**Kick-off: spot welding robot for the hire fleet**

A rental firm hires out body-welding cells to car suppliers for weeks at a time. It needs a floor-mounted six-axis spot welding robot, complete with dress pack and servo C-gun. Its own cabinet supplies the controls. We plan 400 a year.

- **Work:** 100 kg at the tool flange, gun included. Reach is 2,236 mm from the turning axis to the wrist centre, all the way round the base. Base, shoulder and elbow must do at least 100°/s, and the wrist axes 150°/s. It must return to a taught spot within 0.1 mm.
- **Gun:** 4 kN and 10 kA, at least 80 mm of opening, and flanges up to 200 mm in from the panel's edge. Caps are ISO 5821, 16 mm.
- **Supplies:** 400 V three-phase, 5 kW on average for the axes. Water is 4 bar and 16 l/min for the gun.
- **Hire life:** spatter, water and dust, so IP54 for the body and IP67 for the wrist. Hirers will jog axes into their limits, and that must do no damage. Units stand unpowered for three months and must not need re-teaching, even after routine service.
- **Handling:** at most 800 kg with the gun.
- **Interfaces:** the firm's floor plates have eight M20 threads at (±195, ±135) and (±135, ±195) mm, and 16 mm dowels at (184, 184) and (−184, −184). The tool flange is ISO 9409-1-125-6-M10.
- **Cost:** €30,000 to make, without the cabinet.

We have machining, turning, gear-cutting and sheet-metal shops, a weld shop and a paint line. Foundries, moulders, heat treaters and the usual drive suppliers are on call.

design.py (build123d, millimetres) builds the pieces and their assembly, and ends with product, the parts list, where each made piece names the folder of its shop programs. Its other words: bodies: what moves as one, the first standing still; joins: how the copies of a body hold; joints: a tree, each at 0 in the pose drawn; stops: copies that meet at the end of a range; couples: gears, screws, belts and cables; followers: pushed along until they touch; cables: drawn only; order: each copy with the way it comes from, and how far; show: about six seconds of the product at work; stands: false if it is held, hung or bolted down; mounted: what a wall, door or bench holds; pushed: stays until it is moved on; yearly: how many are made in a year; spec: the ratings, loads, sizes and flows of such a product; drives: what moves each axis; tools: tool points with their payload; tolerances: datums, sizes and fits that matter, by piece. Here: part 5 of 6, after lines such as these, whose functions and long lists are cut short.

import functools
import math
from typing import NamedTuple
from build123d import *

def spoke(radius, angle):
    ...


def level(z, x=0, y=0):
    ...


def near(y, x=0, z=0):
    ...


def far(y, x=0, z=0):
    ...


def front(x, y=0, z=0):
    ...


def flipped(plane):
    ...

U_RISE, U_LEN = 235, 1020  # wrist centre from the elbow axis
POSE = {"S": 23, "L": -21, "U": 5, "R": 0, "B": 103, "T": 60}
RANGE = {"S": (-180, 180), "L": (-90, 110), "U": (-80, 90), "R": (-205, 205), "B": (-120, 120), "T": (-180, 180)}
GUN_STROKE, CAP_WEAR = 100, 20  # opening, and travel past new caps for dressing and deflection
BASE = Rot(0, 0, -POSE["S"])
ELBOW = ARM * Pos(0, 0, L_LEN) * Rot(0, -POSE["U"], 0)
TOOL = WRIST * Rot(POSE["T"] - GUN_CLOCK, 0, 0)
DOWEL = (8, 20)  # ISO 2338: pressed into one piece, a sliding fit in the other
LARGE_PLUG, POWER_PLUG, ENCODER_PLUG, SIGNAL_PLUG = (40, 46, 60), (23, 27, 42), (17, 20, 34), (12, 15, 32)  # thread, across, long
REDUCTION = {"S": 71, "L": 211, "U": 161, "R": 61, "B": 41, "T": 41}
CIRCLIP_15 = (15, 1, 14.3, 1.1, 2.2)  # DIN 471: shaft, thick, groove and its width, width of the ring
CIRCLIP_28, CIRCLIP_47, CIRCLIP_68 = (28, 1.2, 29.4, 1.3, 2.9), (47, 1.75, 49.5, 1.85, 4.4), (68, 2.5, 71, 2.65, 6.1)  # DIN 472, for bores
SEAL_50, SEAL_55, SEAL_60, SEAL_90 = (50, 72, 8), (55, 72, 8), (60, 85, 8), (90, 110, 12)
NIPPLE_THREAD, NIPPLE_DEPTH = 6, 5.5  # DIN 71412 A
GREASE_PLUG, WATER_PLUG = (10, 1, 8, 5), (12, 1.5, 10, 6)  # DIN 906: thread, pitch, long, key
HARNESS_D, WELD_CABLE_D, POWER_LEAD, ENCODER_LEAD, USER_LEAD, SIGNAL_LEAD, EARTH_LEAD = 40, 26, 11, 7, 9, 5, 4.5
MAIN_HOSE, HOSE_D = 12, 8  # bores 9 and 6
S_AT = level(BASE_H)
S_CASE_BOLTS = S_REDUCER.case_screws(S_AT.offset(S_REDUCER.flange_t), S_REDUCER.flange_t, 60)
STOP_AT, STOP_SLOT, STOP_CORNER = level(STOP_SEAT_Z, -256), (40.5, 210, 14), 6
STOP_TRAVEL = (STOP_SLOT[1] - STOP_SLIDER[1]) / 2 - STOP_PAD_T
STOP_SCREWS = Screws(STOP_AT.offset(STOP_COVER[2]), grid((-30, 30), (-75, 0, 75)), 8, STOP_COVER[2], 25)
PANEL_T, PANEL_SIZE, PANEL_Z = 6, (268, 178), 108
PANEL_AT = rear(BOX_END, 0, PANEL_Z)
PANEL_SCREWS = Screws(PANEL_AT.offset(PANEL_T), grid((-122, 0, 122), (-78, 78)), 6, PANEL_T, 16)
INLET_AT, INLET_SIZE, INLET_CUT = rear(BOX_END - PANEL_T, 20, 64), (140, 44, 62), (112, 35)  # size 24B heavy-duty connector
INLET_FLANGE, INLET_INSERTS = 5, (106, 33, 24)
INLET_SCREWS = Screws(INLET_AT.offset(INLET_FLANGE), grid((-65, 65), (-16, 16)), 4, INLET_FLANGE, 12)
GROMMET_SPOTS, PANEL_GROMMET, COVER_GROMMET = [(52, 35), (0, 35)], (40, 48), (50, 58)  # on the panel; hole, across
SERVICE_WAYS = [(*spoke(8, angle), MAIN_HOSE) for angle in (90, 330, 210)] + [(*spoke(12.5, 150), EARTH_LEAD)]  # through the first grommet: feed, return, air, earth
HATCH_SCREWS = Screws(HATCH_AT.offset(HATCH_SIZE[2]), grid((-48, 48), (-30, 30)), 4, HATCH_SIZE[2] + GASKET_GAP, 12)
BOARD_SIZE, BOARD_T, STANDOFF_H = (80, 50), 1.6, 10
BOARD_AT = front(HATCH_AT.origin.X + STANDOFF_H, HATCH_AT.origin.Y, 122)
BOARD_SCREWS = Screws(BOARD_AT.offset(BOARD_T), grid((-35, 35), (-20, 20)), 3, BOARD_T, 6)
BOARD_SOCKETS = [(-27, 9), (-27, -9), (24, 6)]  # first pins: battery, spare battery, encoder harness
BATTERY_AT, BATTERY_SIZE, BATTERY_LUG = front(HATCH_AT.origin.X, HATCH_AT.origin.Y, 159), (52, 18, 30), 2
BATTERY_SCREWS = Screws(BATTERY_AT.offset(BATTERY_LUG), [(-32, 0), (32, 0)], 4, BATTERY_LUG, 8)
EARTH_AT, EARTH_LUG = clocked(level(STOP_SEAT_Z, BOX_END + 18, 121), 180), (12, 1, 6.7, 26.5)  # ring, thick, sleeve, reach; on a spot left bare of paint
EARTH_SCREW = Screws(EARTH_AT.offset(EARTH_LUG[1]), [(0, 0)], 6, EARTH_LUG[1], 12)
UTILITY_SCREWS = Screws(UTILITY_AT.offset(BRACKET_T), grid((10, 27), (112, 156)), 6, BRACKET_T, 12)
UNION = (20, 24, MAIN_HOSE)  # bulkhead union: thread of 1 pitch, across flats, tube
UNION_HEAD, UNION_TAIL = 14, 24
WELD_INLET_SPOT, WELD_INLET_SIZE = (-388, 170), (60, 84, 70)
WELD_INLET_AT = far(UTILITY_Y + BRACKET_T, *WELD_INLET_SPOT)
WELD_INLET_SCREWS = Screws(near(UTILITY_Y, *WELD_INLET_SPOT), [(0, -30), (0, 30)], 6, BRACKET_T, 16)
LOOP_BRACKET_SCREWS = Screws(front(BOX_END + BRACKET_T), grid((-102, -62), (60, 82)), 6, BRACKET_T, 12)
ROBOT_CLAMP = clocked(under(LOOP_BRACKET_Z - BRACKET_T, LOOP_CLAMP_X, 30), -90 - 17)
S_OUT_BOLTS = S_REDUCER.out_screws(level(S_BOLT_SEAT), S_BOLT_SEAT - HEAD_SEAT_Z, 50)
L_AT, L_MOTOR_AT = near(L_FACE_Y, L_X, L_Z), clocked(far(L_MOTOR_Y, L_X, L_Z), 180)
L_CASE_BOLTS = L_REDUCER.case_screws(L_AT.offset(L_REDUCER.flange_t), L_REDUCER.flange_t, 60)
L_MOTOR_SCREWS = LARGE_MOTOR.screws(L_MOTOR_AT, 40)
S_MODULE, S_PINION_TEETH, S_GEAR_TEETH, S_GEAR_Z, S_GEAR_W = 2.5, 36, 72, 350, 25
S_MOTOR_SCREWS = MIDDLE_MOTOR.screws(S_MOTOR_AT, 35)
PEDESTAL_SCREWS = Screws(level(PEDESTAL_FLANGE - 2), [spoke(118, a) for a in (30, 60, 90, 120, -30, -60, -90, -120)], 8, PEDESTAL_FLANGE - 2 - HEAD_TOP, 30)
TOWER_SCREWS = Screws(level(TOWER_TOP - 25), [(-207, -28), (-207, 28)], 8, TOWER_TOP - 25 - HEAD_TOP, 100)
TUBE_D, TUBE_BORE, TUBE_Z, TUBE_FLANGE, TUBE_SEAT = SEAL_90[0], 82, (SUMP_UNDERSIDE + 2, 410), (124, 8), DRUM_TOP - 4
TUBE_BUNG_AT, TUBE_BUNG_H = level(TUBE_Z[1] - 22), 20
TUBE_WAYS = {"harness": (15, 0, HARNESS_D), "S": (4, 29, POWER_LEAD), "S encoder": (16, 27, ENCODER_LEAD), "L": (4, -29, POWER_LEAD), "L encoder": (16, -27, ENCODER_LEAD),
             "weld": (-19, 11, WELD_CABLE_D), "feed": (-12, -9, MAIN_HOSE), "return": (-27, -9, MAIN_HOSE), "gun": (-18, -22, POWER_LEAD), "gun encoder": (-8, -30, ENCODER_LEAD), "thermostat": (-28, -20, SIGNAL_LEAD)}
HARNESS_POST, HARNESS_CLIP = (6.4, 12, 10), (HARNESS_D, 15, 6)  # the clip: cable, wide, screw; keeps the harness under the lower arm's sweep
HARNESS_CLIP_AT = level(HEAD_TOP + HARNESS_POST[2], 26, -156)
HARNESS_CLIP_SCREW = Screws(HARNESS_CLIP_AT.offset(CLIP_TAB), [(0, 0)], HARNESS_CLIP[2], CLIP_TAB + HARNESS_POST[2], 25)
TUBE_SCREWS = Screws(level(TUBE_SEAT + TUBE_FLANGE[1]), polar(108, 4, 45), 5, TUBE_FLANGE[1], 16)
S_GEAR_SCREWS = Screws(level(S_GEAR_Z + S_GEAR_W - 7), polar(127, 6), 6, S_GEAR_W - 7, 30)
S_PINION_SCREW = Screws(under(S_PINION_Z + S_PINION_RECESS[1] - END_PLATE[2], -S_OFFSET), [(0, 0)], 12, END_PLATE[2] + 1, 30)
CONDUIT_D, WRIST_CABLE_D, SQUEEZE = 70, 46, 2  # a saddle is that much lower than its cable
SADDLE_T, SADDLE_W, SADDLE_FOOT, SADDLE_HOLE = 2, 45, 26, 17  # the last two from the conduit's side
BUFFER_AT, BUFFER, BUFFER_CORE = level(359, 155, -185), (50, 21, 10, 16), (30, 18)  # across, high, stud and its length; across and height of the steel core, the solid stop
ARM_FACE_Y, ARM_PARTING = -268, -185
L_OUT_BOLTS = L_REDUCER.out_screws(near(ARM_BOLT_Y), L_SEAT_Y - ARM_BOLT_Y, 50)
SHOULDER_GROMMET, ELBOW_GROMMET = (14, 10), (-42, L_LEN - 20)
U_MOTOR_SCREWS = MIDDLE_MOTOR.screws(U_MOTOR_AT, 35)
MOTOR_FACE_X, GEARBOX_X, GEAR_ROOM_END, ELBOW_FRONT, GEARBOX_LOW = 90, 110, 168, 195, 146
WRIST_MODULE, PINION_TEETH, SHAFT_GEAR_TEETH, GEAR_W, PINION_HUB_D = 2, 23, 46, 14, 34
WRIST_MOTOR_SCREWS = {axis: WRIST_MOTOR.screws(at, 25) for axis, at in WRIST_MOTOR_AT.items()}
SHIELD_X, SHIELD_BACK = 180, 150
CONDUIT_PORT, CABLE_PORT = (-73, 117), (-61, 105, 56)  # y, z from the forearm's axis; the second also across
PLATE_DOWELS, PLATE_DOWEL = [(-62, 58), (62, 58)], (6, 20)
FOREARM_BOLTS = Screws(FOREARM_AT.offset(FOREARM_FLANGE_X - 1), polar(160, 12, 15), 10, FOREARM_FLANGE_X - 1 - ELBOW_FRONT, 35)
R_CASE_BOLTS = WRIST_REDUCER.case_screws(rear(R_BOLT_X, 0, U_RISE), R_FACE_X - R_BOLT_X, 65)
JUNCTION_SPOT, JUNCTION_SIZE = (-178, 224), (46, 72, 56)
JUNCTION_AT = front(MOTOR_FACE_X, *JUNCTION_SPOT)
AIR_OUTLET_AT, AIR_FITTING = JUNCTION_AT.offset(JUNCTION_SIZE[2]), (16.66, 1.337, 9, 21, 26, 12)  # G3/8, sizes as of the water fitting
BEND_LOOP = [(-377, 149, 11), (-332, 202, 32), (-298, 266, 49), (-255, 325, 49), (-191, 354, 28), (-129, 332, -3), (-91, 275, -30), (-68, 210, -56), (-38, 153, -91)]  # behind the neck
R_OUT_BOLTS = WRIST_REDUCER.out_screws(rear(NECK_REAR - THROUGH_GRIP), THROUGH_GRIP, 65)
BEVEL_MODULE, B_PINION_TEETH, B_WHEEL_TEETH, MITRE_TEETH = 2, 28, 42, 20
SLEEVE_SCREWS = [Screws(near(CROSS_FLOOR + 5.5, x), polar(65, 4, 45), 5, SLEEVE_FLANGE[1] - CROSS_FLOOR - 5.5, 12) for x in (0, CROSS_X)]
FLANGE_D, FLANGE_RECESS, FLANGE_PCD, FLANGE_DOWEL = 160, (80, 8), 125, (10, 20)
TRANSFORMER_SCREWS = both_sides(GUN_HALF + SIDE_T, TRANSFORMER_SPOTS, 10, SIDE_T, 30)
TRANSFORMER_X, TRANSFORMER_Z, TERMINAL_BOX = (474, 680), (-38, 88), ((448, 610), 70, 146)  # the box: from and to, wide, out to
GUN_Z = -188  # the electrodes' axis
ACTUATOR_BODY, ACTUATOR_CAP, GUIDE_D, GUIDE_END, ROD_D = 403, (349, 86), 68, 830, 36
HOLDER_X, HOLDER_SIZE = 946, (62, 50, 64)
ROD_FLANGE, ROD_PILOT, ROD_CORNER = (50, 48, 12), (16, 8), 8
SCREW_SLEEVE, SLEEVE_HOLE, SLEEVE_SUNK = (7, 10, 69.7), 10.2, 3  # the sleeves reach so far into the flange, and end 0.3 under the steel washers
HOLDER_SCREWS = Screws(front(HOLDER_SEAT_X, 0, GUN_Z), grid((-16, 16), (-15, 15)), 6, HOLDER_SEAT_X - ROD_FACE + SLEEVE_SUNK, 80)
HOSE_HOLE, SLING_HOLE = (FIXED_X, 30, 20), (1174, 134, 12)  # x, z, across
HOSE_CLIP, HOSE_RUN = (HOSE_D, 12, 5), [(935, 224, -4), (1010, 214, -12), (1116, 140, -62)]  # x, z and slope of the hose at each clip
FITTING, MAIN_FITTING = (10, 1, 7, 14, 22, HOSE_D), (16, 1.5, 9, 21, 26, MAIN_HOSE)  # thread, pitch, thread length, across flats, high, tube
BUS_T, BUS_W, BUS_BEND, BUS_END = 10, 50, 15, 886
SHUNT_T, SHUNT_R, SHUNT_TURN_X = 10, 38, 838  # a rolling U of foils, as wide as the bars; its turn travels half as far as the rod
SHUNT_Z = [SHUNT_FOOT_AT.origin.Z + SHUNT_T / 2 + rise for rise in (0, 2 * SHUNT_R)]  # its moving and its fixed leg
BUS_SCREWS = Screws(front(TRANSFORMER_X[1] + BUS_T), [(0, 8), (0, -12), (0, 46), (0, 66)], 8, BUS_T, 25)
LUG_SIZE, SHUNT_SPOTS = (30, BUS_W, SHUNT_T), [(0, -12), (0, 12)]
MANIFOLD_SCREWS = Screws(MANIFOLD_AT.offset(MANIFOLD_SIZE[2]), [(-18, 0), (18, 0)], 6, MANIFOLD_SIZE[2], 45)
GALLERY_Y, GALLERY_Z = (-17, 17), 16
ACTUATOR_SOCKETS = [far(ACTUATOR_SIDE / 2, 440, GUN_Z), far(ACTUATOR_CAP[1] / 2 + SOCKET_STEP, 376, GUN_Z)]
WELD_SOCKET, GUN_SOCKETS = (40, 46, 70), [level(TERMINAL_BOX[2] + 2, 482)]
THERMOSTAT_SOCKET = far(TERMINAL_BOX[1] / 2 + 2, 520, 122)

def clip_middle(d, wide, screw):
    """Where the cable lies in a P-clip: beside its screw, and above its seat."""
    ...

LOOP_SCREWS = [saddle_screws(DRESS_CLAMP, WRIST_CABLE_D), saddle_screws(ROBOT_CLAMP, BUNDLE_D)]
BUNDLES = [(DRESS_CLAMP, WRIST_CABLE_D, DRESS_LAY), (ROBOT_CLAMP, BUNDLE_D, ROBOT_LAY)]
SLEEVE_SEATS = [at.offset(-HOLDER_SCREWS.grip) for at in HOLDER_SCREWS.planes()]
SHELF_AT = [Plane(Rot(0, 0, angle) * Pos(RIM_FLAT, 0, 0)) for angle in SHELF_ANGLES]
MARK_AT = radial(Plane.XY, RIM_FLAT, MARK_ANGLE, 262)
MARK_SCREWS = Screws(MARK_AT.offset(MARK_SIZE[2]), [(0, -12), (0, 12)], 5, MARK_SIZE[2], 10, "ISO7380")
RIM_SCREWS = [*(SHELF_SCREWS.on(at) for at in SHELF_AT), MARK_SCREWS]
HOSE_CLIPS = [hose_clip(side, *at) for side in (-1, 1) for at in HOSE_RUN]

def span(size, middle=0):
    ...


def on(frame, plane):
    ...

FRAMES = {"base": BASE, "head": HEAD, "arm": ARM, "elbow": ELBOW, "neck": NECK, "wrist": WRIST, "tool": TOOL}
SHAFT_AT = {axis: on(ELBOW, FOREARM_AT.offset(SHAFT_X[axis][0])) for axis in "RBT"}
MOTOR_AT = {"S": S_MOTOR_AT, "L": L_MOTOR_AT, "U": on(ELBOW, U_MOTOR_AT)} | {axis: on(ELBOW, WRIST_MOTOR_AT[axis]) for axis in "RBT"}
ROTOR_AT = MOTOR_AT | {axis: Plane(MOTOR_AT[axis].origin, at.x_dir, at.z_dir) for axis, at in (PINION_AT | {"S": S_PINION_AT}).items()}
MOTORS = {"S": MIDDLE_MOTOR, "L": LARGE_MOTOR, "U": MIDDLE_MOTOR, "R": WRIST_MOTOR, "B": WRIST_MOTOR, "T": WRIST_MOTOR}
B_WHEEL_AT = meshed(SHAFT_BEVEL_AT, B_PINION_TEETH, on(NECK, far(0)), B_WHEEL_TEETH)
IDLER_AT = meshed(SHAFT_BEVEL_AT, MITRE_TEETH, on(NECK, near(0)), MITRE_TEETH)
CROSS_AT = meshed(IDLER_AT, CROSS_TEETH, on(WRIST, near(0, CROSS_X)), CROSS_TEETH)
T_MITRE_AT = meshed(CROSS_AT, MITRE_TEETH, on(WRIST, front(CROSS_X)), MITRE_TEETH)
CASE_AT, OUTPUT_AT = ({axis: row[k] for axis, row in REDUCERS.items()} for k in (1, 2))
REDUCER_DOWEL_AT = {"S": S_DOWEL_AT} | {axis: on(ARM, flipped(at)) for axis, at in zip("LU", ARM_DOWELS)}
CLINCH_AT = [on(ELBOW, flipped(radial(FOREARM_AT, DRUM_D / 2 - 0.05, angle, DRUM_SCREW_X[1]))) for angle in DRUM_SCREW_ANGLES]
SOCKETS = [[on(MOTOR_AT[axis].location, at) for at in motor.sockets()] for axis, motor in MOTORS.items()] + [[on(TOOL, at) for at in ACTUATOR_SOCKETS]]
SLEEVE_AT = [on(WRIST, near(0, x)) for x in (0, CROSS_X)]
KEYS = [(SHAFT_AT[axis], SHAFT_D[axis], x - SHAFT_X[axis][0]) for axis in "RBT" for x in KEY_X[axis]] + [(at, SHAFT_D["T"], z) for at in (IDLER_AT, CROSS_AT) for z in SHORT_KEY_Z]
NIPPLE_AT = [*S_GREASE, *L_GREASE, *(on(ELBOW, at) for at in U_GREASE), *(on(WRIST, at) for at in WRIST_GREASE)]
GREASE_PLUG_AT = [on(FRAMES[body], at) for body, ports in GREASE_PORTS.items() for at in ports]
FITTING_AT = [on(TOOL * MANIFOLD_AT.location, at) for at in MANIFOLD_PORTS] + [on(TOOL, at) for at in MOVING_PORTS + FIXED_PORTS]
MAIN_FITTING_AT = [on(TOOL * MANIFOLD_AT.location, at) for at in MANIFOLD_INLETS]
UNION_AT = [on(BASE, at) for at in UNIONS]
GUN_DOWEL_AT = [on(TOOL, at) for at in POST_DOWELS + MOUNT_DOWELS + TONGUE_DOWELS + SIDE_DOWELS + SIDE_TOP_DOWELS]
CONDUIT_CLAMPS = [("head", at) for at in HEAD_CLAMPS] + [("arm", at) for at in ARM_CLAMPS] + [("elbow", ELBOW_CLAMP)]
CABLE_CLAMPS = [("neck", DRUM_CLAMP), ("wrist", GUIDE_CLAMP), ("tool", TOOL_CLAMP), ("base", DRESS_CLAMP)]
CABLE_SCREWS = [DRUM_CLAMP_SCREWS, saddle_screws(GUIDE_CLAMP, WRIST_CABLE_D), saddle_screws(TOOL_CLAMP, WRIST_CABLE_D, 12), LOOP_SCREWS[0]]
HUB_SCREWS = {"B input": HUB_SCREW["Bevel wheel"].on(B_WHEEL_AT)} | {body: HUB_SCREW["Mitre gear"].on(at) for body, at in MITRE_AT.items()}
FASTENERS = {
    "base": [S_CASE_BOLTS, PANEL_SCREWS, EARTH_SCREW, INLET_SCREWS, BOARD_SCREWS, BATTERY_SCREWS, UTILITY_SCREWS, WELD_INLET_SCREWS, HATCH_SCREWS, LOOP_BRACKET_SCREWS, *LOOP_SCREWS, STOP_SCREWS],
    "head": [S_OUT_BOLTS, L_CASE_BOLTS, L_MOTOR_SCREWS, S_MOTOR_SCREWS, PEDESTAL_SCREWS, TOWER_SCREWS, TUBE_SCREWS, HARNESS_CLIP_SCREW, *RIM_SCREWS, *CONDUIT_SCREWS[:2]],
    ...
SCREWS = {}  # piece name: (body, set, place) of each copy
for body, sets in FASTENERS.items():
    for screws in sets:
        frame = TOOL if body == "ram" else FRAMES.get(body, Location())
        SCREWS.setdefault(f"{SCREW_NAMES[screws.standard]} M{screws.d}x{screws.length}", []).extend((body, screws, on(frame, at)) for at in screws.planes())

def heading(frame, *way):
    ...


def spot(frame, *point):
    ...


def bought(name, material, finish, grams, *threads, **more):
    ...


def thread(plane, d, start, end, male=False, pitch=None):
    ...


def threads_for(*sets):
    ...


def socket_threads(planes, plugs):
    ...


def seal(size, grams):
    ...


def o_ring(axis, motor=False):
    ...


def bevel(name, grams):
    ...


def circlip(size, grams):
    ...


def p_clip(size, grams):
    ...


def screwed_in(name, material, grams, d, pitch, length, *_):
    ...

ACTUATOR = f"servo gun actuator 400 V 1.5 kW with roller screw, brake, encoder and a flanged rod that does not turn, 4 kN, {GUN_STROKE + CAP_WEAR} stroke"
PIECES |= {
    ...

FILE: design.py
    "Panel grommet": bought("sealing grommet IP54 for a 40 mm hole and a 26 mm cable, 6 mm panel", "rubber", "black rubber", 16, flexible=True),
    "Service grommet": bought("sealing grommet IP54 for a 40 mm hole, pierced for four lines, 6 mm panel", "rubber", "black rubber", 18, flexible=True),
    "Cover grommet": bought("split sealing grommet IP54 for a 50 mm hole and a 40 mm cable, 2 mm panel", "rubber", "black rubber", 12, flexible=True),
    "Tube bung": bought("split multi-cable pipe seal IP54, 82 x 20, eleven ways, epdm", "rubber", "black rubber", 70),
    "Dress insert": bought("split multi-cable clamp insert, 46 x 45, six ways, epdm", "rubber", "black rubber", 45),
    "Harness insert": bought("split multi-cable clamp insert, 58 x 45, five ways, epdm", "rubber", "black rubber", 70),
    "Harness clip": p_clip(HARNESS_CLIP, 25), "Hose clip": p_clip(HOSE_CLIP, 5),
    "Harness post": bought("spacer sleeve 6.4 x 12 x 10", "steel", "zinc steel", 6),
    "Small circlip": circlip(CIRCLIP_15, 0.6), "T bore circlip": circlip(CIRCLIP_28, 2), "B bore circlip": circlip(CIRCLIP_47, 6), "Cap circlip": circlip(CIRCLIP_68, 18),
    "Wave washer": bought("wave spring washer for bearing 6001, 27.6 x 23 x 0.3, 40 N", "spring steel", "bright steel", 0.43, flexible=True),
    "Shim ring": bought("shim ring 20 x 28 x 0.5, steel, DIN 988", "steel", "bright steel", 1.2),
    "Shoulder buffer": bought("urethane buffer 50 x 21, 90 Shore A, moulded round a steel core 30 x 18 with stud M10", "polyurethane", "black rubber", 140, thread(Plane.XY, BUFFER[2], -BUFFER[3], 0, True)),
    "Grease nipple": bought("cone-head grease nipple M6", "zinc steel", "zinc steel", 3, thread(Plane.XY, NIPPLE_THREAD, -NIPPLE_DEPTH, 0, True)),
    "Grease plug": screwed_in("taper screw plug DIN906 M10x1", "steel", 3, *GREASE_PLUG), "Water plug": screwed_in("taper screw plug DIN906 M12x1.5", "brass", 7, *WATER_PLUG),
    "Water fitting": screwed_in("push-in water fitting M10x1, 8 mm tube, 10 bar, thread coated with sealant", "brass", 20, *FITTING),
    "Main fitting": screwed_in("push-in water fitting M16x1.5, 12 mm tube, 10 bar, thread coated with sealant", "brass", 40, *MAIN_FITTING),
    "Air fitting": screwed_in("push-in pneumatic fitting G3/8, 12 mm tube, 10 bar", "brass", 40, *AIR_FITTING),
    "Water union": screwed_in("push-in bulkhead union M20x1 for water, 12 mm tube, 10 bar", "brass", 60, UNION[0], 1, UNION_TAIL),
    "Air union": screwed_in("push-in bulkhead union M20x1, 12 mm tube, 10 bar", "brass", 60, UNION[0], 1, UNION_TAIL),
    **{f"{side} dip tube": bought("polyether polyurethane tube 5 x 3.5, one end flared", "TPU", "clear", 1, flexible=True) for side in ("Fixed", "Moving")},
    "Plate cap": bought("sealing end cap 24 x 4, nbr", "rubber", "black rubber", 4),
    "Neck cap": bought("sealing end cap 68 x 8, nbr", "rubber", "black rubber", 35),
    "Tube seal": seal(SEAL_90, 70), "Shaft seal": seal(SEAL_50, 37), "Forearm seal": seal(SEAL_55, 30), "Neck seal": seal(SEAL_60, 45),
    "S reducer O-ring": o_ring("S"), "L reducer O-ring": o_ring("L"), "U reducer O-ring": o_ring("U"), "Wrist reducer O-ring": o_ring("R"), "T reducer O-ring": o_ring("T"),
    "Large motor O-ring": o_ring("L", True), "Middle motor O-ring": o_ring("S", True), "Wrist motor O-ring": o_ring("R", True),
    "B needle bearing": bought("drawn cup needle bearing HK3016-2RS, sealed, 30 x 37 x 16", "bearing steel", "bright steel", 31),
    "T needle bearing": bought("drawn cup needle bearing HK1514-RS, sealed, 15 x 21 x 14", "bearing steel", "bright steel", 12),
    "T thrust bearing": bought("needle thrust bearing AXK1528 with two washers AS1528, 15 x 28 x 4", "bearing steel", "bright steel", 10),
    "Bevel pinion": bevel("Bevel pinion", 150), "Bevel wheel": bevel("Bevel wheel", 420), "Mitre gear": bevel("Mitre gear", 65),
    "Key": bought("round-ended key 5 x 5 x 12", "steel C45", "bright steel", 2),
    "Reducer key": bought("round-ended key, low form DIN 6885-3, 14 x 6 x 40", "steel C45", "bright steel", 24),
    **{f"{place} dowel": {"bought": "ISO2338 {}x{}".format(*DOWEL)} for place in ("Pedestal", "Reducer", "Gun")},
    "Plate dowel": {"bought": "ISO2338 {}x{}".format(*PLATE_DOWEL)},
    "Flange dowel": {"bought": "ISO2338 {}x{}".format(*FLANGE_DOWEL)},
    "Clinch nut": {"bought": "CLINCH M5"},
    "Washer M16": bought("heavy washer DIN 7349, 17 x 40 x 6", "steel", "blackened steel", 48),
    "Lock nut M16": {"bought": "ISO7040 M16", "finish": "blackened steel"},
    "Washer M6": bought("heavy washer DIN 7349, 6.4 x 17 x 3", "steel", "zinc steel", 4.6),
    "Gun actuator": bought(ACTUATOR, "aluminium", "#3c3c40 paint", 11500, socket_threads(ACTUATOR_SOCKETS, (POWER_PLUG, ENCODER_PLUG))),
    "Gun actuator rod": bought(ACTUATOR, "steel", "chrome", 1700, *(thread(at, HOLDER_SCREWS.d, 0, SLEEVE_SUNK - ROD_FLANGE[2]) for at in SLEEVE_SEATS)),
    "Transformer": bought("1 kHz welding transformer 500 V 65 kVA with rectifier, thermostat and an earthing resistor on its secondary, water cooled, two push-in ports", "copper and steel", "#c9cbc8 paint", 17000,
                          threads_for(*TRANSFORMER_SCREWS, BUS_SCREWS, MANIFOLD_SCREWS), socket_threads([*GUN_SOCKETS, THERMOSTAT_SOCKET], [WELD_SOCKET, SIGNAL_PLUG])),
    "Shunt lug": bought("laminated copper shunt 50 x 10, 500 mm2, with press-welded ends", "copper", "copper", 120),
    "Electrode cap": bought("electrode cap ISO 5821 16 x 20, CuCrZr", "copper", "copper", 25),
}


def each(name, *numbers):
    return [f"{name}-{n}" for n in numbers]


def ones(*names):
    return [f"{name}-1" for name in names]


def named(*sets):
    return [f"{name}-{k + 1}" for name, copies in SCREWS.items() for k, (_, screws, _) in enumerate(copies) if any(screws is one for one in sets)]


MOTOR_COPY = {"S": "Middle motor {}-1", "L": "Large motor {}-1", "U": "Middle motor {}-2", "R": "Wrist motor {}-1", "B": "Wrist motor {}-2", "T": "Wrist motor {}-3"}
REDUCER_RING = {"S": "S reducer O-ring-1", "L": "L reducer O-ring-1", "U": "U reducer O-ring-1", "R": "Wrist reducer O-ring-1", "B": "Wrist reducer O-ring-2", "T": "T reducer O-ring-1"}


def motor(axis, *parts):
    return [MOTOR_COPY[axis].format(part) for part in parts or ("frame", "stator", "brake", "encoder", "O-ring")]


def plugs(*numbers):
    power = each("Power plug", 1) + ones("Large power plug") + each("Power plug", *range(2, 7))
    return [power[n - 1] for n in numbers] + each("Encoder plug", *numbers)


def case(axis):
    return [f"{axis} reducer case-1", REDUCER_RING[axis]]


def bearing(name, number=1):
    return [f"{name} bearing {ring} ring-{number}" for ring in ("inner", "outer")]


BODIES = {
    "base": ones("Base", "Connector panel", "Robot inlet", "Backup board", "Battery pack", "Utility bracket", "Weld inlet", "Air union", "Earth lug", "Panel grommet", "Service grommet", "Tube seal") + each("Grease plug", 8) + each("Standoff", 1, 2, 3, 4) + each("Water union", 1, 2) + case("S")
    + ones("Battery hatch", "Hatch gasket", "Loop bracket", "Harness saddle", "Dress insert", "Harness insert", "Stop cover") + each("Stop pad", 1, 2) + each("Cable saddle", 4),
    "stop slider": ones("Stop slider"),
    "head": ones("Turning head", "S reducer output", "Motor pedestal", "Cable tube", "Bell mouth", "Tube bung", "Harness post", "Harness clip", "Zero mark plate", "Shoulder buffer", "Reducer dowel") + each("Pedestal dowel", 1, 2) + each("Conduit shelf", 1, 2) + each("Conduit saddle", 1, 2)
    + each("Grease nipple", 1, 2, 3, 4) + each("Grease plug", 9) + case("L") + motor("S") + motor("L") + plugs(1, 2),
    "S input": ones("S reducer input", "Centre gear"),
    "S rotor": ones("S pinion", "Shaft end plate") + motor("S", "rotor"),
    "L rotor": ones("L reducer input") + motor("L", "rotor"),
    "arm": ones("Lower arm", "L reducer output", "U reducer output", "Shoulder cover", "Elbow cover") + each("Reducer dowel", 2, 3) + each("Cover grommet", 1, 2) + each("Clamp plate", 1, 2) + each("Conduit saddle", 3, 4) + each("Grease plug", 1, 2, 3, 4),
    "U rotor": ones("U reducer input") + motor("U", "rotor"),
    "elbow": ones("Elbow housing", "Motor plate", "Forearm", "Drum collar", "Elbow bracket", "Junction box", "Air fitting", "Motor guard", "R bearing outer ring", "T bearing outer ring", "T bore circlip", "Wave washer", "Shim ring", "Plate cap") + each("Forearm seal", 1, 2) + each("Plate dowel", 1, 2)
    + each("Drum half", 1, 2) + each("Clinch nut", *range(1, 9)) + each("Conduit saddle", 5) + each("Grease nipple", 5, 6) + each("Grease plug", 5, 6, 7) + case("U") + case("R") + [copy for axis in "URBT" for copy in motor(axis)] + plugs(3, 4, 5, 6),
    **{f"{axis} rotor": ones(f"{axis} pinion") + motor(axis, "rotor") for axis in "RBT"},
    "R shaft": ones("R shaft", "R gear", "R spacer", "R reducer input", "R bearing inner ring", "B needle bearing", "Key", "Reducer key") + each("Seal sleeve", 1, 2),
    "B shaft": ones("B shaft", "B gear", "Bevel pinion", "Pinion spacer", "B bearing inner ring", "Needle spacer", "T thrust bearing") + each("T needle bearing", 1, 2) + each("Key", 2, 3),
    "T shaft": ones("T shaft", "T gear", "Mitre gear", "Thrust spacer", "T spacer", "T bearing inner ring") + each("Small circlip", 1, 2, 3) + each("Key", 4, 5),
    "neck": ones("Wrist neck", "R reducer output", "B reducer output", "Neck cap", "Cap circlip", "Neck seal", "B bearing outer ring", "B bore circlip", "Cheek bearing outer ring", "Shaft seal", "Cable carrier", "Guide ring", "Ring skid")
    + each("Cable saddle", 1) + each("Grease plug", 10, 11),
    "B input": ones("B reducer input", "Bevel wheel"),
    "T idler": ones("Short shaft", "Cross gear") + each("Mitre gear", 2) + each("Small bearing inner ring", 1, 2) + each("Small circlip", 4) + each("Shaft spacer", 1, 2) + each("Key", 6, 7),
    "wrist": ones("Wrist body", "Near wrist cap", "Far wrist cap", "Cheek bearing inner ring", "Cable guide") + each("Bearing sleeve", 1, 2) + each("Small bearing outer ring", 1, 2, 3, 4) + each("Cable saddle", 2)
    + each("Grease nipple", 7, 8) + each("Grease plug", 12, 13) + case("B") + case("T"),
    "T cross": each("Short shaft", 2) + each("Cross gear", 2) + each("Mitre gear", 3) + each("Small bearing inner ring", 3, 4) + each("Small circlip", 5) + each("Shaft spacer", 3, 4) + each("Key", 8, 9),
    "T input": ones("T reducer input") + each("Mitre gear", 4),
    "tool": ones("Tool flange", "T reducer output", "Centring ring", "Flange dowel", "Upper flange plate", "Lower flange plate", "Gun mount", "Near gun cheek", "Far gun cheek", "Actuator mount", "Shunt track", "Grease port cover", "Gun actuator",
                 "Transformer", "Weld plug", "Thermostat plug", "Moving bus bar", "Fixed bus bar", "Shunt lug", "C arm", "Fixed holder", "Fixed shank", "Tube gland", "Fixed dip tube", "Water plug", "Electrode cap", "Water manifold") + each("Flange post", 1, 2) + each("Side plate", 1, 2)
    + each("Insulator", 1, 2) + each("Insulating bush", *range(1, 9)) + each("Washer M16", *range(1, 9)) + each("Lock nut M16", 1, 2, 3, 4) + each("Water fitting", *range(1, 7), 9, 10) + plugs(7)
    + each("Main fitting", 1, 2) + each("Gun dowel", *range(1, len(GUN_DOWEL_AT) + 1)) + each("Hose clip", *range(1, len(HOSE_CLIPS) + 1)) + each("Cable saddle", 3) + each("Grease plug", 14),
    "ram": ones("Gun actuator rod", "Rod insulator", "Moving holder", "Moving shank", "Moving dip tube") + each("Tube gland", 2) + each("Electrode cap", 2) + each("Shunt lug", 2) + each("Water fitting", 7, 8)
    + each("Insulating sleeve", 1, 2, 3, 4) + each("Insulating washer", 1, 2, 3, 4) + each("Washer M6", 1, 2, 3, 4),
}
BODIES = {body: copies + named(*FASTENERS.get(body, [])) for body, copies in BODIES.items()}

# Seals and end caps are sold oversize and are drawn as fitted; the electrode caps are wrung onto a taper
DOWEL_GRIPS = each("Flange post", 1, 2, 1, 2) + 2 * ones("Gun mount") + 2 * ones("Actuator mount") + 2 * ones("Near gun cheek") + 2 * ones("Far gun cheek") + 4 * ones("Gun mount")
PRESSED = [("Tube seal-1", "Base-1"), ("Tube bung-1", "Cable tube-1"), ("Plate cap-1", "Motor plate-1"), *((f"Gun dowel-{k + 1}", grip) for k, grip in enumerate(DOWEL_GRIPS)),
           *((f"Reducer dowel-{k + 1}", f"{axis} reducer output-1") for k, axis in enumerate(REDUCER_DOWEL_AT)),
           *(pair for n in (1, 2) for pair in ((f"Forearm seal-{n}", "Forearm-1"), (f"Seal sleeve-{n}", "R shaft-1"), (f"Cross gear-{n}", f"Short shaft-{n}"))),
           *((copy, "Wrist neck-1") for copy in ones("Shaft seal", "Neck seal", "Neck cap")), ("Flange dowel-1", "Upper flange plate-1"), ("Centring ring-1", "Upper flange plate-1"),
           *((copy, "Turning head-1") for copy in each("Pedestal dowel", 1, 2)), *((copy, "Elbow housing-1") for copy in each("Plate dowel", 1, 2)),
           *((f"{axis} gear-1", f"{axis} shaft-1") for axis in "RBT"), ("Bevel pinion-1", "B shaft-1"), ("Bevel wheel-1", "B reducer input-1"),
           *zip(each("Mitre gear", 1, 2, 3, 4), ["T shaft-1", "Short shaft-1", "Short shaft-2", "T reducer input-1"]),
           *zip(bearing("R"), ones("R shaft", "Elbow housing")), *zip(bearing("Cheek"), ones("Bearing sleeve", "Wrist neck")), ("B bearing inner ring-1", "B shaft-1"),
           *zip(each("Small bearing inner ring", 1, 2, 3, 4), each("Short shaft", 1, 1, 2, 2)),
           *((f"Clinch nut-{k + 1}", f"Drum half-{k // 4 + 1}") for k in range(8)), ("B needle bearing-1", "R shaft-1"), *((copy, "B shaft-1") for copy in each("T needle bearing", 1, 2)),
           *(pair for n, side in enumerate(("Fixed", "Moving"), 1) for shank, holder, tube, gland in [(*ones(f"{side} shank", f"{side} holder", f"{side} dip tube"), f"Tube gland-{n}")]
             for pair in ((shank, holder), (gland, holder), (tube, gland), (f"Electrode cap-{n}", shank)))]
SNAPPED = [*((copy, "Connector panel-1") for copy in ones("Panel grommet", "Service grommet")), *zip(each("Cover grommet", 1, 2), ones("Shoulder cover", "Elbow cover")),
           *zip(ones("T bore circlip", "B bore circlip", "Cap circlip", "Bell mouth"), ones("Motor plate", "Wrist neck", "Wrist neck", "Cable tube")), *zip(each("Small circlip", 1, 2, 3, 4, 5), 3 * ones("T shaft") + each("Short shaft", 1, 2))]
CLAMPED = [("Fixed holder-1", "C arm-1"), ("Dress insert-1", "Cable saddle-4"), ("Harness insert-1", "Harness saddle-1")]


def hinge(name, carrier, moves, plane):
    joint = {"name": name, "type": "hinge", "on": carrier, "moves": moves, "at": list(plane.origin), "axis": list(plane.z_dir)}
    return joint | ({"range": [end - POSE[name] for end in RANGE[name]]} if name in RANGE else {})


def turning(body, carrier, plane):
    return hinge(body, carrier, body, plane)


JOINTS = [
    hinge("S", "base", "head", S_AT), hinge("L", "head", "arm", flipped(L_AT)), hinge("U", "arm", "elbow", CASE_AT["U"]),
    hinge("R", "elbow", "neck", CASE_AT["R"]), hinge("B", "neck", "wrist", flipped(CASE_AT["B"])), hinge("T", "wrist", "tool", CASE_AT["T"]),
    {"name": "gun", "type": "slide", "on": "tool", "moves": "ram", "at": spot(TOOL, GUIDE_END, 0, GUN_Z), "axis": heading(TOOL, -1, 0, 0), "range": [0, GUN_STROKE]},
    {"name": "S stop", "type": "slide", "on": "base", "moves": "stop slider", "at": list(on(BASE, STOP_AT).origin), "axis": heading(BASE, 0, 1, 0), "range": [-STOP_TRAVEL, STOP_TRAVEL]},
    turning("S input", "head", S_AT), *(turning(f"{axis} rotor", "head" if axis in "SL" else "elbow", at) for axis, at in ROTOR_AT.items()),
    turning("R shaft", "elbow", SHAFT_AT["R"]), turning("B shaft", "elbow", SHAFT_AT["B"]), turning("T shaft", "elbow", SHAFT_AT["T"]),
    turning("B input", "wrist", B_WHEEL_AT), turning("T idler", "wrist", IDLER_AT), turning("T cross", "wrist", CROSS_AT), turning("T input", "wrist", T_MITRE_AT),
]


def through_reducer(follows, axis, way):
    return {"follows": follows, "drive": axis, "ratio": way * REDUCTION[axis], "between": [f"{axis} reducer input-1", f"{axis} reducer output-1"], "unit": True}


def geared(follows, drive, ratio, *between):
    return {"follows": follows, "drive": drive, "ratio": ratio, "between": list(between)}


# The wrist is a differential. Against the forearm the R shaft turns by 61 R, the B shaft by R - 60 B and the T shaft by R - B + 41 T;
# the controller adds these terms, but each couple here carries only the main one
COUPLES = [
    through_reducer("S input", "S", -1), geared("S rotor", "S input", -S_GEAR_TEETH / S_PINION_TEETH, "S pinion-1", "Centre gear-1"),
    through_reducer("L rotor", "L", 1), through_reducer("U rotor", "U", 1), through_reducer("R shaft", "R", 1), through_reducer("B input", "B", -1), through_reducer("T input", "T", 1),
    geared("B shaft", "B", (1 - REDUCTION["B"]) * B_WHEEL_TEETH / B_PINION_TEETH, "Bevel pinion-1", "Bevel wheel-1"),
    geared("T cross", "T input", -1, "Mitre gear-3", "Mitre gear-4"), geared("T idler", "T cross", -1, "Cross gear-1", "Cross gear-2"), geared("T shaft", "T idler", 1, "Mitre gear-1", "Mitre gear-2"),
    *(geared(f"{axis} rotor", f"{axis} shaft", SHAFT_GEAR_TEETH / PINION_TEETH, f"{axis} pinion-1", f"{axis} gear-1") for axis in "RBT"),
]

# Rated and peak are the reducer's; each motor gives more. Both in N m; speed in degrees a second.
# At full reach, with the gun as part of the 100 kg, L holds 4.7 kN m and U 2.0.
RATINGS = {"S": (2450, 6100, 140), "L": (4900, 12250, 110), "U": (2100, 5250, 130), "R": (750, 1850, 175), "B": (750, 1850, 175), "T": (320, 800, 255)}
DRIVES = [{"joint": axis, "by": motor(axis, "stator", "rotor"), "rated": rated, "peak": peak, "speed": speed, "brake": True} for axis, (rated, peak, speed) in RATINGS.items()]
DRIVES[4]["with"], DRIVES[5]["with"] = "R", "B"  # the T motor turns with R as well as B
DRIVES.append({"joint": "gun", "by": ones("Gun actuator", "Gun actuator rod"), "rated": 4000, "peak": 5000, "speed": 300, "brake": True})


def cable(d, finish, *stops):
    """Stops are (body, x, y, z) in that body's frame, or (body, plane) where the cable runs along the plane's normal."""
    frames = [FRAMES.get(body, TOOL) for body, *_ in stops]
    points = [Vector(stop[1].origin if len(stop) == 2 else spot(frame, *stop[1:])) for stop, frame in zip(stops, frames)]
    through = []
    for k, (stop, point) in enumerate(zip(stops, points)):
        way = (points[min(k + 1, len(points) - 1)] - point).normalized() if k == 0 else (point - points[k - 1]).normalized()
        way += (points[k + 1] - point).normalized() if 0 < k < len(points) - 1 else Vector()
        if len(stop) == 2:
            way = stop[1].z_dir * math.copysign(1, way.dot(stop[1].z_dir))
        through.append([stop[0], list(point), list(way.normalized())])
    return {"d": d, "finish": finish, "through": through}


def along(body, *points):
    return [(body, *point) for point in points]


def across(body, plane):
    return body, on(FRAMES.get(body, TOOL), plane)


def clamped(clamp, d, way=1):
    """Straight through a saddle."""
    body, at = clamp
    middle = Plane(at.offset((d - SQUEEZE) / 2).origin, z_dir=at.y_dir * way)
    return [across(body, middle.offset(end)) for end in span(SADDLE_W)]


def round_forearm(body, *places):
    """Stops at (x, radius, angle) about the forearm's axis."""
    start = (0, 0, U_RISE) if body == "elbow" else (-U_LEN, 0, 0)
    return [(body, *(Vector(start) + Vector(x, *spoke(r, angle)))) for x, r, angle in places]


def shifted(aside, body, *place):
    """The stop of a lead that runs beside another, forward of it."""
    if len(place) == 1:
        return body, on(Pos(aside, 0, 0), *place)
    x, y, z = place
    return body, x + aside, y, z


def motor_leads(body, sockets, *route, power=POWER_PLUG, starts=((), ())):
    """Power with brake, and encoder: from their own starts, side by side along the route, then each into its plug."""
    leads = []
    for at, size, d, aside, start in zip(sockets, (power, ENCODER_PLUG), (POWER_LEAD, ENCODER_LEAD), (0, POWER_LEAD), starts):
        leads.append(cable(d, "black rubber", *start, *(shifted(aside, *stop) for stop in route), (body, at.offset(size[2]))))
    return leads


def clipped(body, at, clip):
    beside, above = clip_middle(*clip)
    return across(body, Plane(at.location * far(0, beside, above).location))


def beside(point, way, left, above):
    side = Vector(0, 0, 1).cross(way).normalized()
    return point + side * left + way.normalized().cross(side) * above


def round_the_base(name):
    """Through its saddle, in a slack turn beside the first line of its bundle, and loose up the tube to the bung, which turns with the head."""
    clamp, d, lay, turn, hand = next((*bundle, turn, hand) for bundle, turn, hand in zip(BUNDLES, BASE_TURNS, (1, -1)) if name in bundle[2])
    first = next(iter(lay))
    middle, way, (x, y, _) = clamp.offset(d / 2 - SQUEEZE).origin, clamp.y_dir, TUBE_WAYS[name]
    guide = [beside(middle + way * SADDLE_W / 2, way, *lay[first]), *map(Vector, turn), Vector(*TUBE_WAYS[first][:2], TUBE_Z[0])]
    start, end = Vector(lay[name]) - Vector(lay[first]), (Vector(x, y) - Vector(TUBE_WAYS[first][:2])) * hand
    gripped = [across("base", Plane(beside(middle + way * reach, way, *lay[name]), z_dir=way)) for reach in span(SADDLE_W)]
    slack = [beside(guide[k], guide[k + 1] - guide[k - 1], *tuple(start + (end - start) * k / len(turn))[:2]) for k in range(1, len(turn) + 1)]
    return [*gripped, *along("base", *slack), across("base", level(TUBE_Z[0], x, y)), *(("head", level(z, x, y)) for z in (TUBE_BUNG_AT.origin.Z, TUBE_Z[1]))]


def from_inlet(name):
    return [across("base", front(INSERTS_X, *INLET_WAYS[name])), *along("base", *TO_SADDLE.get(name, ())), *round_the_base(name)]


def into_the_pack(name):
    return "head", level(PACK_START.origin.Z + 5, *TUBE_WAYS[name][:2])


def from_breakout(x, z, *route):
    """Where the sleeve of the harness ends, its leads run on unbroken to their motors."""
    return [across("elbow", far(BREAKOUT.Y - 10, BREAKOUT.X + x, BREAKOUT.Z + z)), *along("elbow", *route)]


def liners(clamp):
    """The black liner of a saddle shows on both sides of it."""
    body, at = clamp
    middle = Plane(at.offset(CONDUIT_D / 2 + 1).origin, z_dir=at.y_dir)
    return [cable(CONDUIT_D + 2, RUBBER, *(across(body, middle.offset(way * (SADDLE_W / 2 + out))) for out in (0, LINER_W))) for way in (1, -1)]


def hose(finish, *stops):
    return cable(HOSE_D, finish, *stops)


def on_board(socket_number, aside=0):
    x, y = BOARD_SOCKETS[socket_number]
    return across("base", Plane(BOARD_AT.location * Pos(x + aside, y, BOARD_T)))


def mouth(body, number):
    return body, FITTING_AT[number - 1].offset(FITTING[4])


def through_panel(number, x=0, y=0, *_):
    return [across("base", Plane(PANEL_AT.location * Pos(*GROMMET_SPOTS[number]) * Pos(x, y, z))) for z in (PANEL_T + 4, -5)]


SLEEVE_OVER, LINER_W = 62, 12
RUBBER, PINK, TEAL, GREY = "black rubber", "#f09ab4 plastic", "#2aa9b0 plastic", "#c8c8c8 plastic"
BOX_TOP = JUNCTION_AT.origin.Z + JUNCTION_SIZE[1] / 2
INSERTS_X, BREAKOUT = INLET_AT.origin.X + INLET_INSERTS[2], Vector(20, -172, 332)
SHOULDER_LOOP = along("head", (92, -384, 512), (148, -402, 556), (228, -400, 560)) + along("arm", (-8, -368, 20))
OVER_THE_FLANGE = along("tool", (298, -40, -15), (292, 30, -28), (285, 125, -10))
DRUM_LOOP = [(236, 121, 92), (240, 121, 42), (235, 128, -15), (227, 128, -75), (226, 120, -133), (270, 125, -179), (348, 129, -193), (426, 126, -177), (459, 128, -135), (443, 129, -93), (431, 116, -46), (465, 120, -11)]
PACK_START = level(TUBE_Z[1] + 30, -16, -2)
INLET_WAYS = {"harness": (20, 64), "S": (56, 56), "L": (56, 72), "S encoder": (45, 52), "L encoder": (45, 76), "gun": (-12, 64), "gun encoder": (-5, 75), "thermostat": (-22, 64)}  # y, z

TO_SADDLE = {"feed": [(-271, -45, 147), (-232, 6, 120)], "return": [(-281, -57, 138)], "gun": [(-260, -10, 69), (-217, 1, 108)], "gun encoder": [(-238, 4, 93)], "thermostat": [(-238, -14, 88)]}
BASE_TURNS = [[(-104, -51, 136), (-35, -139, 137), (9, -156, 135), (63, -147, 131), (123, -103, 137), (157, -31, 149), (162, 14, 138), (152, 50, 115), (130, 71, 92), (97, 79, 72), (60, 74, 63), (26, 60, 68), (-1, 40, 87), (-16, 21, 119)],
              [(-96, 67, 75), (-37, 140, 64), (10, 153, 48), (60, 137, 38), (126, 92, 32), (151, 38, 33), (152, -18, 37), (139, -76, 35), (110, -104, 35), (69, -112, 39), (34, -99, 51), (13, -70, 71), (13, -21, 110), (15, -6, 134)]]

# Supply, all from the controller's cabinet, where it is fused, through the base's two inlets; its two-channel stop circuit cuts the drives, brakes and weld contactor.
#   400 V, 3 phases, from one drive a motor, by a power lead: L 22 A (43 peak), S and U 15 A (29), R, B, T and gun 5 A (13). Those to the elbow lie in the harness; the gun's goes up the tube by itself, and on in the dress pack.
#   24 V 6 A from the brake relays, by two cores of each power lead, to the seven brakes.
#   5 V 1.5 A and serial data from the encoder inputs, by an encoder lead each, laid with its power lead, to the seven encoders.
#   24 V from the weld inverter's interlock, by a signal lead up the tube and in the dress pack, through the transformer's thermostat. The flow switch is in the cell's water panel.
#   3.6 V 1 mA from the battery pack, through the fuse and diode of the backup board, to the encoders while the controller is off.
#   500 V 1 kHz 130 A from the weld inverter, which trips on an earth fault, by the weld cable with its earthed screen in the dress pack, to the transformer; 10 V 12 kA from there by bus bars, shunt and C arm to the caps.
#   Earth: from the inlet to the base's own lug, and by a core of each power lead and of the weld cable to each motor and to the gun's frame.
#   Both weld poles are insulated from that frame, and earthed at one point only, through the transformer's resistor.
#   Water, 4 bar, 14 l/min: feed and return by the dress pack to the manifold; from there in three branches, 4 l/min through each holder and 6 through the transformer.
#   Air, 5 bar, and 24 user conductors for other tools: by the harness to the junction box.
CABLES = [
    cable(CONDUIT_D, "#d9d6d0 plastic", across("head", PACK_START), *along("head", (-10, 22, 530), (8, 110, 596), (6, 236, 562), (-40, 284, 430)), *clamped(CONDUIT_CLAMPS[1], CONDUIT_D),
          *along("head", (-279, 37, 353), (-268, -105, 356)), *clamped(CONDUIT_CLAMPS[0], CONDUIT_D), *along("head", (62, -292, 356), (198, -326, 380)),
          *along("arm", (-80, -313, -58), (-36, -314, 33), (-24, -314, 129)), *clamped(CONDUIT_CLAMPS[2], CONDUIT_D), *clamped(CONDUIT_CLAMPS[3], CONDUIT_D), *along("arm", (-25, -321, 783), (-50, -331, 900)),
          ("elbow", -36, -293, 132), *clamped(CONDUIT_CLAMPS[4], CONDUIT_D), *along("elbow", (48, -226, 326), (66, -158, 378)), across("elbow", front(SHIELD_BACK, CONDUIT_PORT[0], U_RISE + CONDUIT_PORT[1]))),
    cable(WRIST_CABLE_D, RUBBER, *(across("elbow", front(x, CABLE_PORT[0], U_RISE + CABLE_PORT[1])) for x in (SHIELD_BACK, ELBOW_FRONT - 10)), *round_forearm("elbow", *DRUM_LOOP[:9]), *round_forearm("neck", *DRUM_LOOP[9:]),
          *clamped(CABLE_CLAMPS[0], WRIST_CABLE_D, -1), *along("neck", *BEND_LOOP), *clamped(CABLE_CLAMPS[1], WRIST_CABLE_D, -1),
          *along("wrist", (172, 168, 170), (200, 160, 256), (236, 66, 282)), *along("tool", (260, -50, 256), (274, -146, 194), (284, -176, 108), (294, -134, 36)), *clamped(CABLE_CLAMPS[2], WRIST_CABLE_D)),
    cable(HARNESS_D, RUBBER, *from_inlet("harness"), *along("head", (26, -16, 456), (44, -58, 466), (54, -102, 420)),
          clipped("head", HARNESS_CLIP_AT, HARNESS_CLIP), *along("head", (55, -222, 381), (58, -292, 418), (68, -348, 456)), *SHOULDER_LOOP,
          *(across("arm", near(ARM_FACE_Y + y, *SHOULDER_GROMMET)) for y in (-8, 5)), *along("arm", (5, -226, 56), (-15, -228, 165), (-15, -216, 290), (-15, -216, 620), (-25, -218, 750), (-38, -226, 822)),
          *(across("arm", near(ARM_FACE_Y + y, *ELBOW_GROMMET)) for y in (5, -8)), ("arm", -46, -332, 910), *along("elbow", (-36, -293, 132), (12, -250, 230), (26, -232, 306)), across("elbow", far(BREAKOUT.Y, BREAKOUT.X, BREAKOUT.Z))),
    cable(SLEEVE_OVER, RUBBER, *SHOULDER_LOOP),
    *(cable(d, finish, *along("elbow", (22, -244, 270), (62, -222, 318), (108, y - 8, 312)), across("elbow", level(BOX_TOP, 122, y))) for d, finish, y in ((MAIN_HOSE, "blue plastic", -188), (USER_LEAD, GREY, -168))),
    cable(WELD_CABLE_D, RUBBER, across("base", WELD_INLET_AT.offset(WELD_INLET_SIZE[2])), ("base", -370, -19, 161), *through_panel(1), *round_the_base("weld"), into_the_pack("weld")),
    *(cable(MAIN_HOSE, GREY, ("base", UNION_AT[k].offset(UNION_HEAD)), *along("base", (-448, -210, 106 - 34 * k), (-392, -192, 76 - 18 * k), (-372, -130, 66 - 14 * k), (-362, -64, 116 - 18 * k)),
            *through_panel(0, *SERVICE_WAYS[k]), *along("base", *TO_SADDLE[name]), *round_the_base(name), into_the_pack(name)) for k, name in enumerate(("feed", "return"))),
    *(cable(TUBE_WAYS[name][2], finish, *from_inlet(name), into_the_pack(name)) for name, finish in (("gun", RUBBER), ("gun encoder", RUBBER), ("thermostat", GREY))),
    cable(MAIN_HOSE, "blue plastic", ("base", UNION_AT[2].offset(-UNION_TAIL)), ("base", -400, -52, 112), *through_panel(0, *SERVICE_WAYS[2]), *along("base", (-257, -39, 133), (-226, -22, 113), (-200, 14, 76))),
    cable(EARTH_LEAD, "green-yellow plastic", across("base", front(INSERTS_X, -28, 72)), *along("base", (-256, -30, 92), (-262, -38, 136)), *through_panel(0, *SERVICE_WAYS[3])[::-1], *along("base", (-346, -26, 172), (-358, 40, 207), (-346, 102, 216)),
          across("base", Plane(EARTH_AT.location * front(EARTH_LUG[3], 0, EARTH_LUG[2] / 2).location))),
    *(cable(1.6, colour, across("base", Plane(BATTERY_AT.location * Pos(-18 + y, 0, BATTERY_SIZE[2]))), *along("base", (-266, 58 + y, 154), (-264, 53 + y, 139)), on_board(0, 1 - y)) for colour, y in (("red plastic", 1), ("black plastic", -1))),
    cable(SIGNAL_LEAD, GREY, on_board(2), *along("base", (-246, 101, 133), (-217, 94, 107), (-217, 88, 72), (-235, 80, 56), (-266, 69, 62)), across("base", front(INSERTS_X, 68, 64))),  # long enough to lay the hatch down
    *motor_leads("head", SOCKETS[0], *along("head", (6, 62, 462), (-40, 120, 474), (-120, 175, 545)), starts=(from_inlet("S"), from_inlet("S encoder"))),
    *motor_leads("head", SOCKETS[1], *along("head", (4, -34, 480), (62, 10, 516), (70, 130, 510), (95, 235, 530)), power=LARGE_PLUG, starts=(from_inlet("L"), from_inlet("L encoder"))),
    *motor_leads("elbow", SOCKETS[2], *from_breakout(-14, 0, (-26, -128, 334), (-112, -112, 286), (-165, -20, 160), (-190, 150, 50))),
    *motor_leads("elbow", SOCKETS[3], *from_breakout(-7, 12, (-20, -122, 358), (-120, -100, 326), (-150, 20, 262), (-150, 160, 230), (-112, 216, 212), (-62, 208, 202))),
    *motor_leads("elbow", SOCKETS[4], *from_breakout(-7, -12, (-22, -140, 306), (-82, -140, 282), (-118, -182, 252), (-100, -220, 222), (-60, -208, 204))),
    *motor_leads("elbow", SOCKETS[5], *from_breakout(5, 0)),
    *motor_leads("tool", SOCKETS[6], *OVER_THE_FLANGE, *along("tool", (345, 150, -120))),
    cable(WELD_CABLE_D, "#1f4a32 plastic", *OVER_THE_FLANGE, *along("tool", (350, 165, 70), (440, 130, 170)), across("tool", far(WELD_SOCKET[0] / 2, GUN_SOCKETS[0].origin.X, GUN_SOCKETS[0].origin.Z + 46))),
    cable(SIGNAL_LEAD, GREY, *OVER_THE_FLANGE, *along("tool", (370, 140, 40), (470, 118, 108)), across("tool", THERMOSTAT_SOCKET.offset(SIGNAL_PLUG[2]))),
    *(cable(MAIN_HOSE, GREY, *OVER_THE_FLANGE, *along("tool", (372, 122 - 14 * k, 84), (420, 46 - 62 * k, 150), (478, 42 - 84 * k, 164)), ("tool", MAIN_FITTING_AT[1 - k].offset(MAIN_FITTING[4]))) for k in (0, 1)),
    *(hose(colour, mouth("tool", 3 + k), *along("tool", (584, y, 262 + 12 * k), (644, y, 286 + 20 * k), (704 + 10 * k, y, 240), (690, y, 160)), across("tool", level(TRANSFORMER_Z[1], 662, y)))
      for k, (colour, y) in enumerate(zip((RUBBER, TEAL), GALLERY_Y))),
    *(hose(PINK, mouth("tool", 1 + k), *along("tool", (685, -52 + 14 * k, 170 + 9 * k), (760, -76, 211 + 9 * k), (836, -76, 232 + 9 * k), (894 + 7 * k, -76, 211 + 7 * k), (913 + 9 * k, -76, 159), (900 + 9 * k, -76, 88), (868 + 9 * k, -76, 4)), *ends, mouth("ram", 7 + k))
      for k, ends in enumerate(([("tool", 832, -70, -62), ("tool", 858, -72, -140), ("ram", 930, -84, -180)], [("tool", 860, -34, -34), ("tool", 858, 40, -46), ("tool", 876, 76, -136), ("ram", 946, 86, -180)]))),
    *(hose(TEAL, mouth("tool", 5 + k), *along("tool", (610, 32 * side, 244), (665, 50 * side, 254), (735, 56 * side, 248), (820, 46 * side, 254), (880, 32 * side, 240)),
           *(clipped("tool", at, HOSE_CLIP) for at in HOSE_CLIPS[3 * k:3 * k + 3]), *along("tool", *ends), mouth("tool", 9 + k))
      for k, (side, ends) in enumerate(((-1, [(1130, -42, 70), (HOSE_HOLE[0], -18, HOSE_HOLE[1] + 3), (HOSE_HOLE[0], 18, HOSE_HOLE[1] - 3), (1128, 50, -10), (1128, 72, -78)]), (1, [(1146, 28, 60), (1148, 44, -40), (1136, 74, -108)])))),
    *(cable(SHUNT_T, "copper", across("tool", front(BUS_END - LUG_SIZE[0], y, SHUNT_Z[1])), across("tool", front(SHUNT_TURN_X, y, SHUNT_Z[1])), across("tool", level(SHUNT_Z[1] - SHUNT_R, SHUNT_TURN_X - SHUNT_R, y)),
            across("tool", front(SHUNT_TURN_X, y, SHUNT_Z[0])), across("ram", front(HOLDER_X, y, SHUNT_Z[0]))) for y in range((SHUNT_T - BUS_W) // 2, BUS_W // 2, SHUNT_T)),
    *(liner for clamp in CONDUIT_CLAMPS for liner in liners(clamp)),
]


def put(copies, way, travel):
    return {"put": copies, "from": list(way.z_dir) if isinstance(way, Plane) else way, "travel": travel}


def group(name, first, *steps):
    return {"group": name, "steps": [{"put": first}, *steps]}


def fit(name, way, travel, first, *steps):
    """A group that is built aside, and then put in."""
    return [group(name, first, *steps), put([f"@{name}"], way, travel)]


def driven(*sets, clear=0, singly=False):
    places = {id(screws): at for copies in SCREWS.values() for _, screws, at in copies}
    return [put(copies, places[id(screws)], screws.length + 5 + clear) for screws in sets for copies in ([[copy] for copy in named(screws)] if singly else [named(screws)])]


def fit_reducer(axis, travel, *steps):
    """A dowel is pressed in on the bench, with the back of the output on the anvil."""
    at = CASE_AT[axis]
    dowel = [put(each("Reducer dowel", k + 1), at, 20) for k, name in enumerate(REDUCER_DOWEL_AT) if name == axis]
    return fit(f"{axis} reducer", at, travel, ones(*(f"{axis} reducer {part}" for part in ("case", "output", "input"))), *dowel, put([REDUCER_RING[axis]], flipped(at), 60), *steps)


def fit_motor(axis, *steps):
    number, at = list(MOTORS).index(axis), MOTOR_AT[axis]
    unit = fit(f"{axis} motor", at, 130, motor(axis, "frame", "stator", "rotor", "brake", "encoder"), put(motor(axis, "O-ring"), flipped(at), 90), *steps)
    return [*unit, *driven(MOTOR_SCREWS[axis]), *plugged(number)]


def plugged(number):
    return [put([copy], at, 20) for copy, at in zip(plugs(number + 1), SOCKETS[number])]


def keyed(number, *onward):
    """A key goes in from the side, if need be after it has been passed along its shaft."""
    side = KEYS[number - 1][0].x_dir * 6
    return {"put": each("Key", number), "path": [list(side), *onward]} if onward else put(each("Key", number), list(side.normalized()), 20)


def short_shaft(number):
    at, (a, b) = SLEEVE_AT[number - 1], (2 * number - 1, 2 * number)
    steps = [put(bearing("Small", a), flipped(at), 20), put(each("Short shaft", number), at, 80), put(bearing("Small", b), at, 40),
             put(each("Shaft spacer", a), flipped(at), 25), put(each("Shaft spacer", b), at, 25), keyed(5 + a), keyed(5 + b), put(each("Mitre gear", number + 1), flipped(at), 25)]
    steps += driven(HUB_SCREWS[("T idler", "T cross")[number - 1]], clear=10)
    return [*fit(f"short shaft {number}", at, 100, each("Bearing sleeve", number), *steps), *driven(SLEEVE_SCREWS[number - 1], clear=15), put(each("Cross gear", number), at, 25), put(each("Small circlip", number + 3), at, 15)]


def saddled(name, numbers, clamps, sets):
    return [step for n, (body, at), screws in zip(numbers, clamps, sets) for step in (put(each(name, n), on(FRAMES[body], at), 80), *driven(screws, clear=CONDUIT_D, singly=True))]


def drum_half(number, way):
    return fit(f"drum half {number}", way, 180, each("Drum half", number), *(put(each("Clinch nut", k + 1), CLINCH_AT[k], 10) for k in range(4 * number - 4, 4 * number)))


def nipples(*numbers):
    return [put(each("Grease nipple", n), NIPPLE_AT[n - 1], 15) for n in numbers]


def grease_plugs(*numbers, travel=15):
    return [put(each("Grease plug", n), GREASE_PLUG_AT[n - 1], travel) for n in numbers]


def fittings(*numbers):
    return [put(each("Water fitting", n), FITTING_AT[n - 1], 15) for n in numbers]


def dowelled(*numbers):
    return [put(each("Gun dowel", n), GUN_DOWEL_AT[n - 1], 25) for n in numbers]


MOTOR_SCREWS = {"S": S_MOTOR_SCREWS, "L": L_MOTOR_SCREWS, "U": U_MOTOR_SCREWS} | WRIST_MOTOR_SCREWS
UP, DOWN, TOWARD, AWAY = [0, 0, 1], [0, 0, -1], [0, -1, 0], [0, 1, 0]
AHEAD, BEHIND, INSIDE, OUTSIDE = heading(ELBOW, 1, 0, 0), heading(ELBOW, -1, 0, 0), heading(BASE, 1, 0, 0), heading(BASE, -1, 0, 0)
TO_TIP, TO_WRIST, TO_BACK, TO_THROAT = (heading(TOOL, *way) for way in ((1, 0, 0), (-1, 0, 0), (0, 0, 1), (0, 0, -1)))
OUT_OF_GEARBOX, OUT_OF_NOSE = heading(ELBOW, -80, 0, 0), heading(ELBOW, 140, 0, 0)

BASE_STEPS = [
    {"put": ones("Base")}, put(ones("Tube seal"), UP, 70), *grease_plugs(8),
    put(each("Stop pad", 1, 2), UP, 20), put(ones("Stop slider"), UP, 20), put(ones("Stop cover"), UP, 50), *driven(STOP_SCREWS),
    *fit_reducer("S", 60), *driven(S_CASE_BOLTS), put(ones("Turning head"), UP, 130), *driven(S_OUT_BOLTS),
    put(ones("Centre gear"), UP, 30), *driven(S_GEAR_SCREWS),
    put(each("Pedestal dowel", 1, 2), UP, 20), put(ones("Motor pedestal"), UP, 60), *driven(PEDESTAL_SCREWS, TOWER_SCREWS), put(ones("Cable tube"), UP, 300), *driven(TUBE_SCREWS),
    {"put": ones("Bell mouth"), "path": [[0, 0, -50], heading(BASE, -380, 0, 0)]},
    *fit("connector panel", OUTSIDE, 190, ones("Connector panel"), put(ones("Panel grommet", "Service grommet"), OUTSIDE, 15), put(ones("Robot inlet"), OUTSIDE, 30), *driven(INLET_SCREWS),
         put(ones("Loop bracket"), INSIDE, 20), *driven(LOOP_BRACKET_SCREWS), put(ones("Dress insert"), UP, 20), put(ones("Harness insert"), DOWN, 20),
         *saddled("Cable saddle", [4], CABLE_CLAMPS[3:], CABLE_SCREWS[3:]), *saddled("Harness saddle", [1], [("base", ROBOT_CLAMP)], LOOP_SCREWS[1:])),
    *driven(PANEL_SCREWS), put(ones("Hatch gasket"), OUTSIDE, 20),
    *fit("battery hatch", OUTSIDE, 40, ones("Battery hatch"), put(each("Standoff", 1, 2, 3, 4), INSIDE, 15), put(ones("Backup board"), INSIDE, 20), *driven(BOARD_SCREWS), put(ones("Battery pack"), INSIDE, 20), *driven(BATTERY_SCREWS)),
    *driven(HATCH_SCREWS), put(ones("Utility bracket"), OUTSIDE, 30), *driven(UTILITY_SCREWS), put(ones("Weld inlet"), UP, 150), *driven(WELD_INLET_SCREWS),
    put(each("Water union", 1, 2) + ones("Air union"), UNION_AT[0], 30), put(ones("Earth lug"), UP, 20), *driven(EARTH_SCREW),
    put(ones("Tube bung"), UP, 30), put(ones("Harness post"), UP, 20), put(ones("Harness clip"), UP, 20), *driven(HARNESS_CLIP_SCREW), *grease_plugs(9),
    *fit_motor("S", put(ones("S pinion"), DOWN, 90), put(ones("Shaft end plate"), DOWN, 30), *driven(S_PINION_SCREW)),
    *fit_reducer("L", 110), *driven(L_CASE_BOLTS), *fit_motor("L"), *nipples(1, 2, 3, 4), put(ones("Shoulder buffer"), UP, 40), put(ones("Zero mark plate"), MARK_AT, 20), *driven(MARK_SCREWS),
    *(step for k, at in enumerate(SHELF_AT) for step in (put(each("Conduit shelf", k + 1), list(at.x_dir), 80), *driven(RIM_SCREWS[k]))),
    put(ones("Lower arm"), TOWARD, 130), *driven(L_OUT_BOLTS, clear=70),
]
UPPER_ARM_STEPS = [
    # Each gear and bevel is pressed on with its shaft backed at the other end, so that no bearing carries the push
    *fit("R shaft", AHEAD, 60, ones("R shaft"), put(ones("B needle bearing"), BEHIND, 20), put(ones("Seal sleeve"), BEHIND, 65), put(bearing("R"), BEHIND, 50)),
    put(ones("R spacer"), BEHIND, 80), keyed(1, OUT_OF_GEARBOX), put(ones("R gear"), BEHIND, 70),
    *fit("forearm", AHEAD, 510, ones("Forearm"), put(ones("Forearm seal"), BEHIND, 20)), *driven(FOREARM_BOLTS, singly=True),
    put(each("Seal sleeve", 2), AHEAD, 90), put(each("Forearm seal", 2), AHEAD, 90), {"put": ones("Reducer key"), "path": [list(SHAFT_AT["R"].x_dir * 6), OUT_OF_NOSE]},
    *fit("neck", AHEAD, 70, ones("R reducer case", "R reducer output", "R reducer input"), put([REDUCER_RING["R"]], BEHIND, 30), *fit("wrist neck", AHEAD, 40, ones("Wrist neck"), put(ones("Neck seal"), BEHIND, 40)), *driven(R_OUT_BOLTS)),
    *driven(R_CASE_BOLTS, singly=True),
    *fit("B shaft", AHEAD, 970, ones("B shaft"), put(each("T needle bearing", 2), AHEAD, 70), put(ones("Needle spacer"), AHEAD, 60), put(ones("T needle bearing"), AHEAD, 20)),
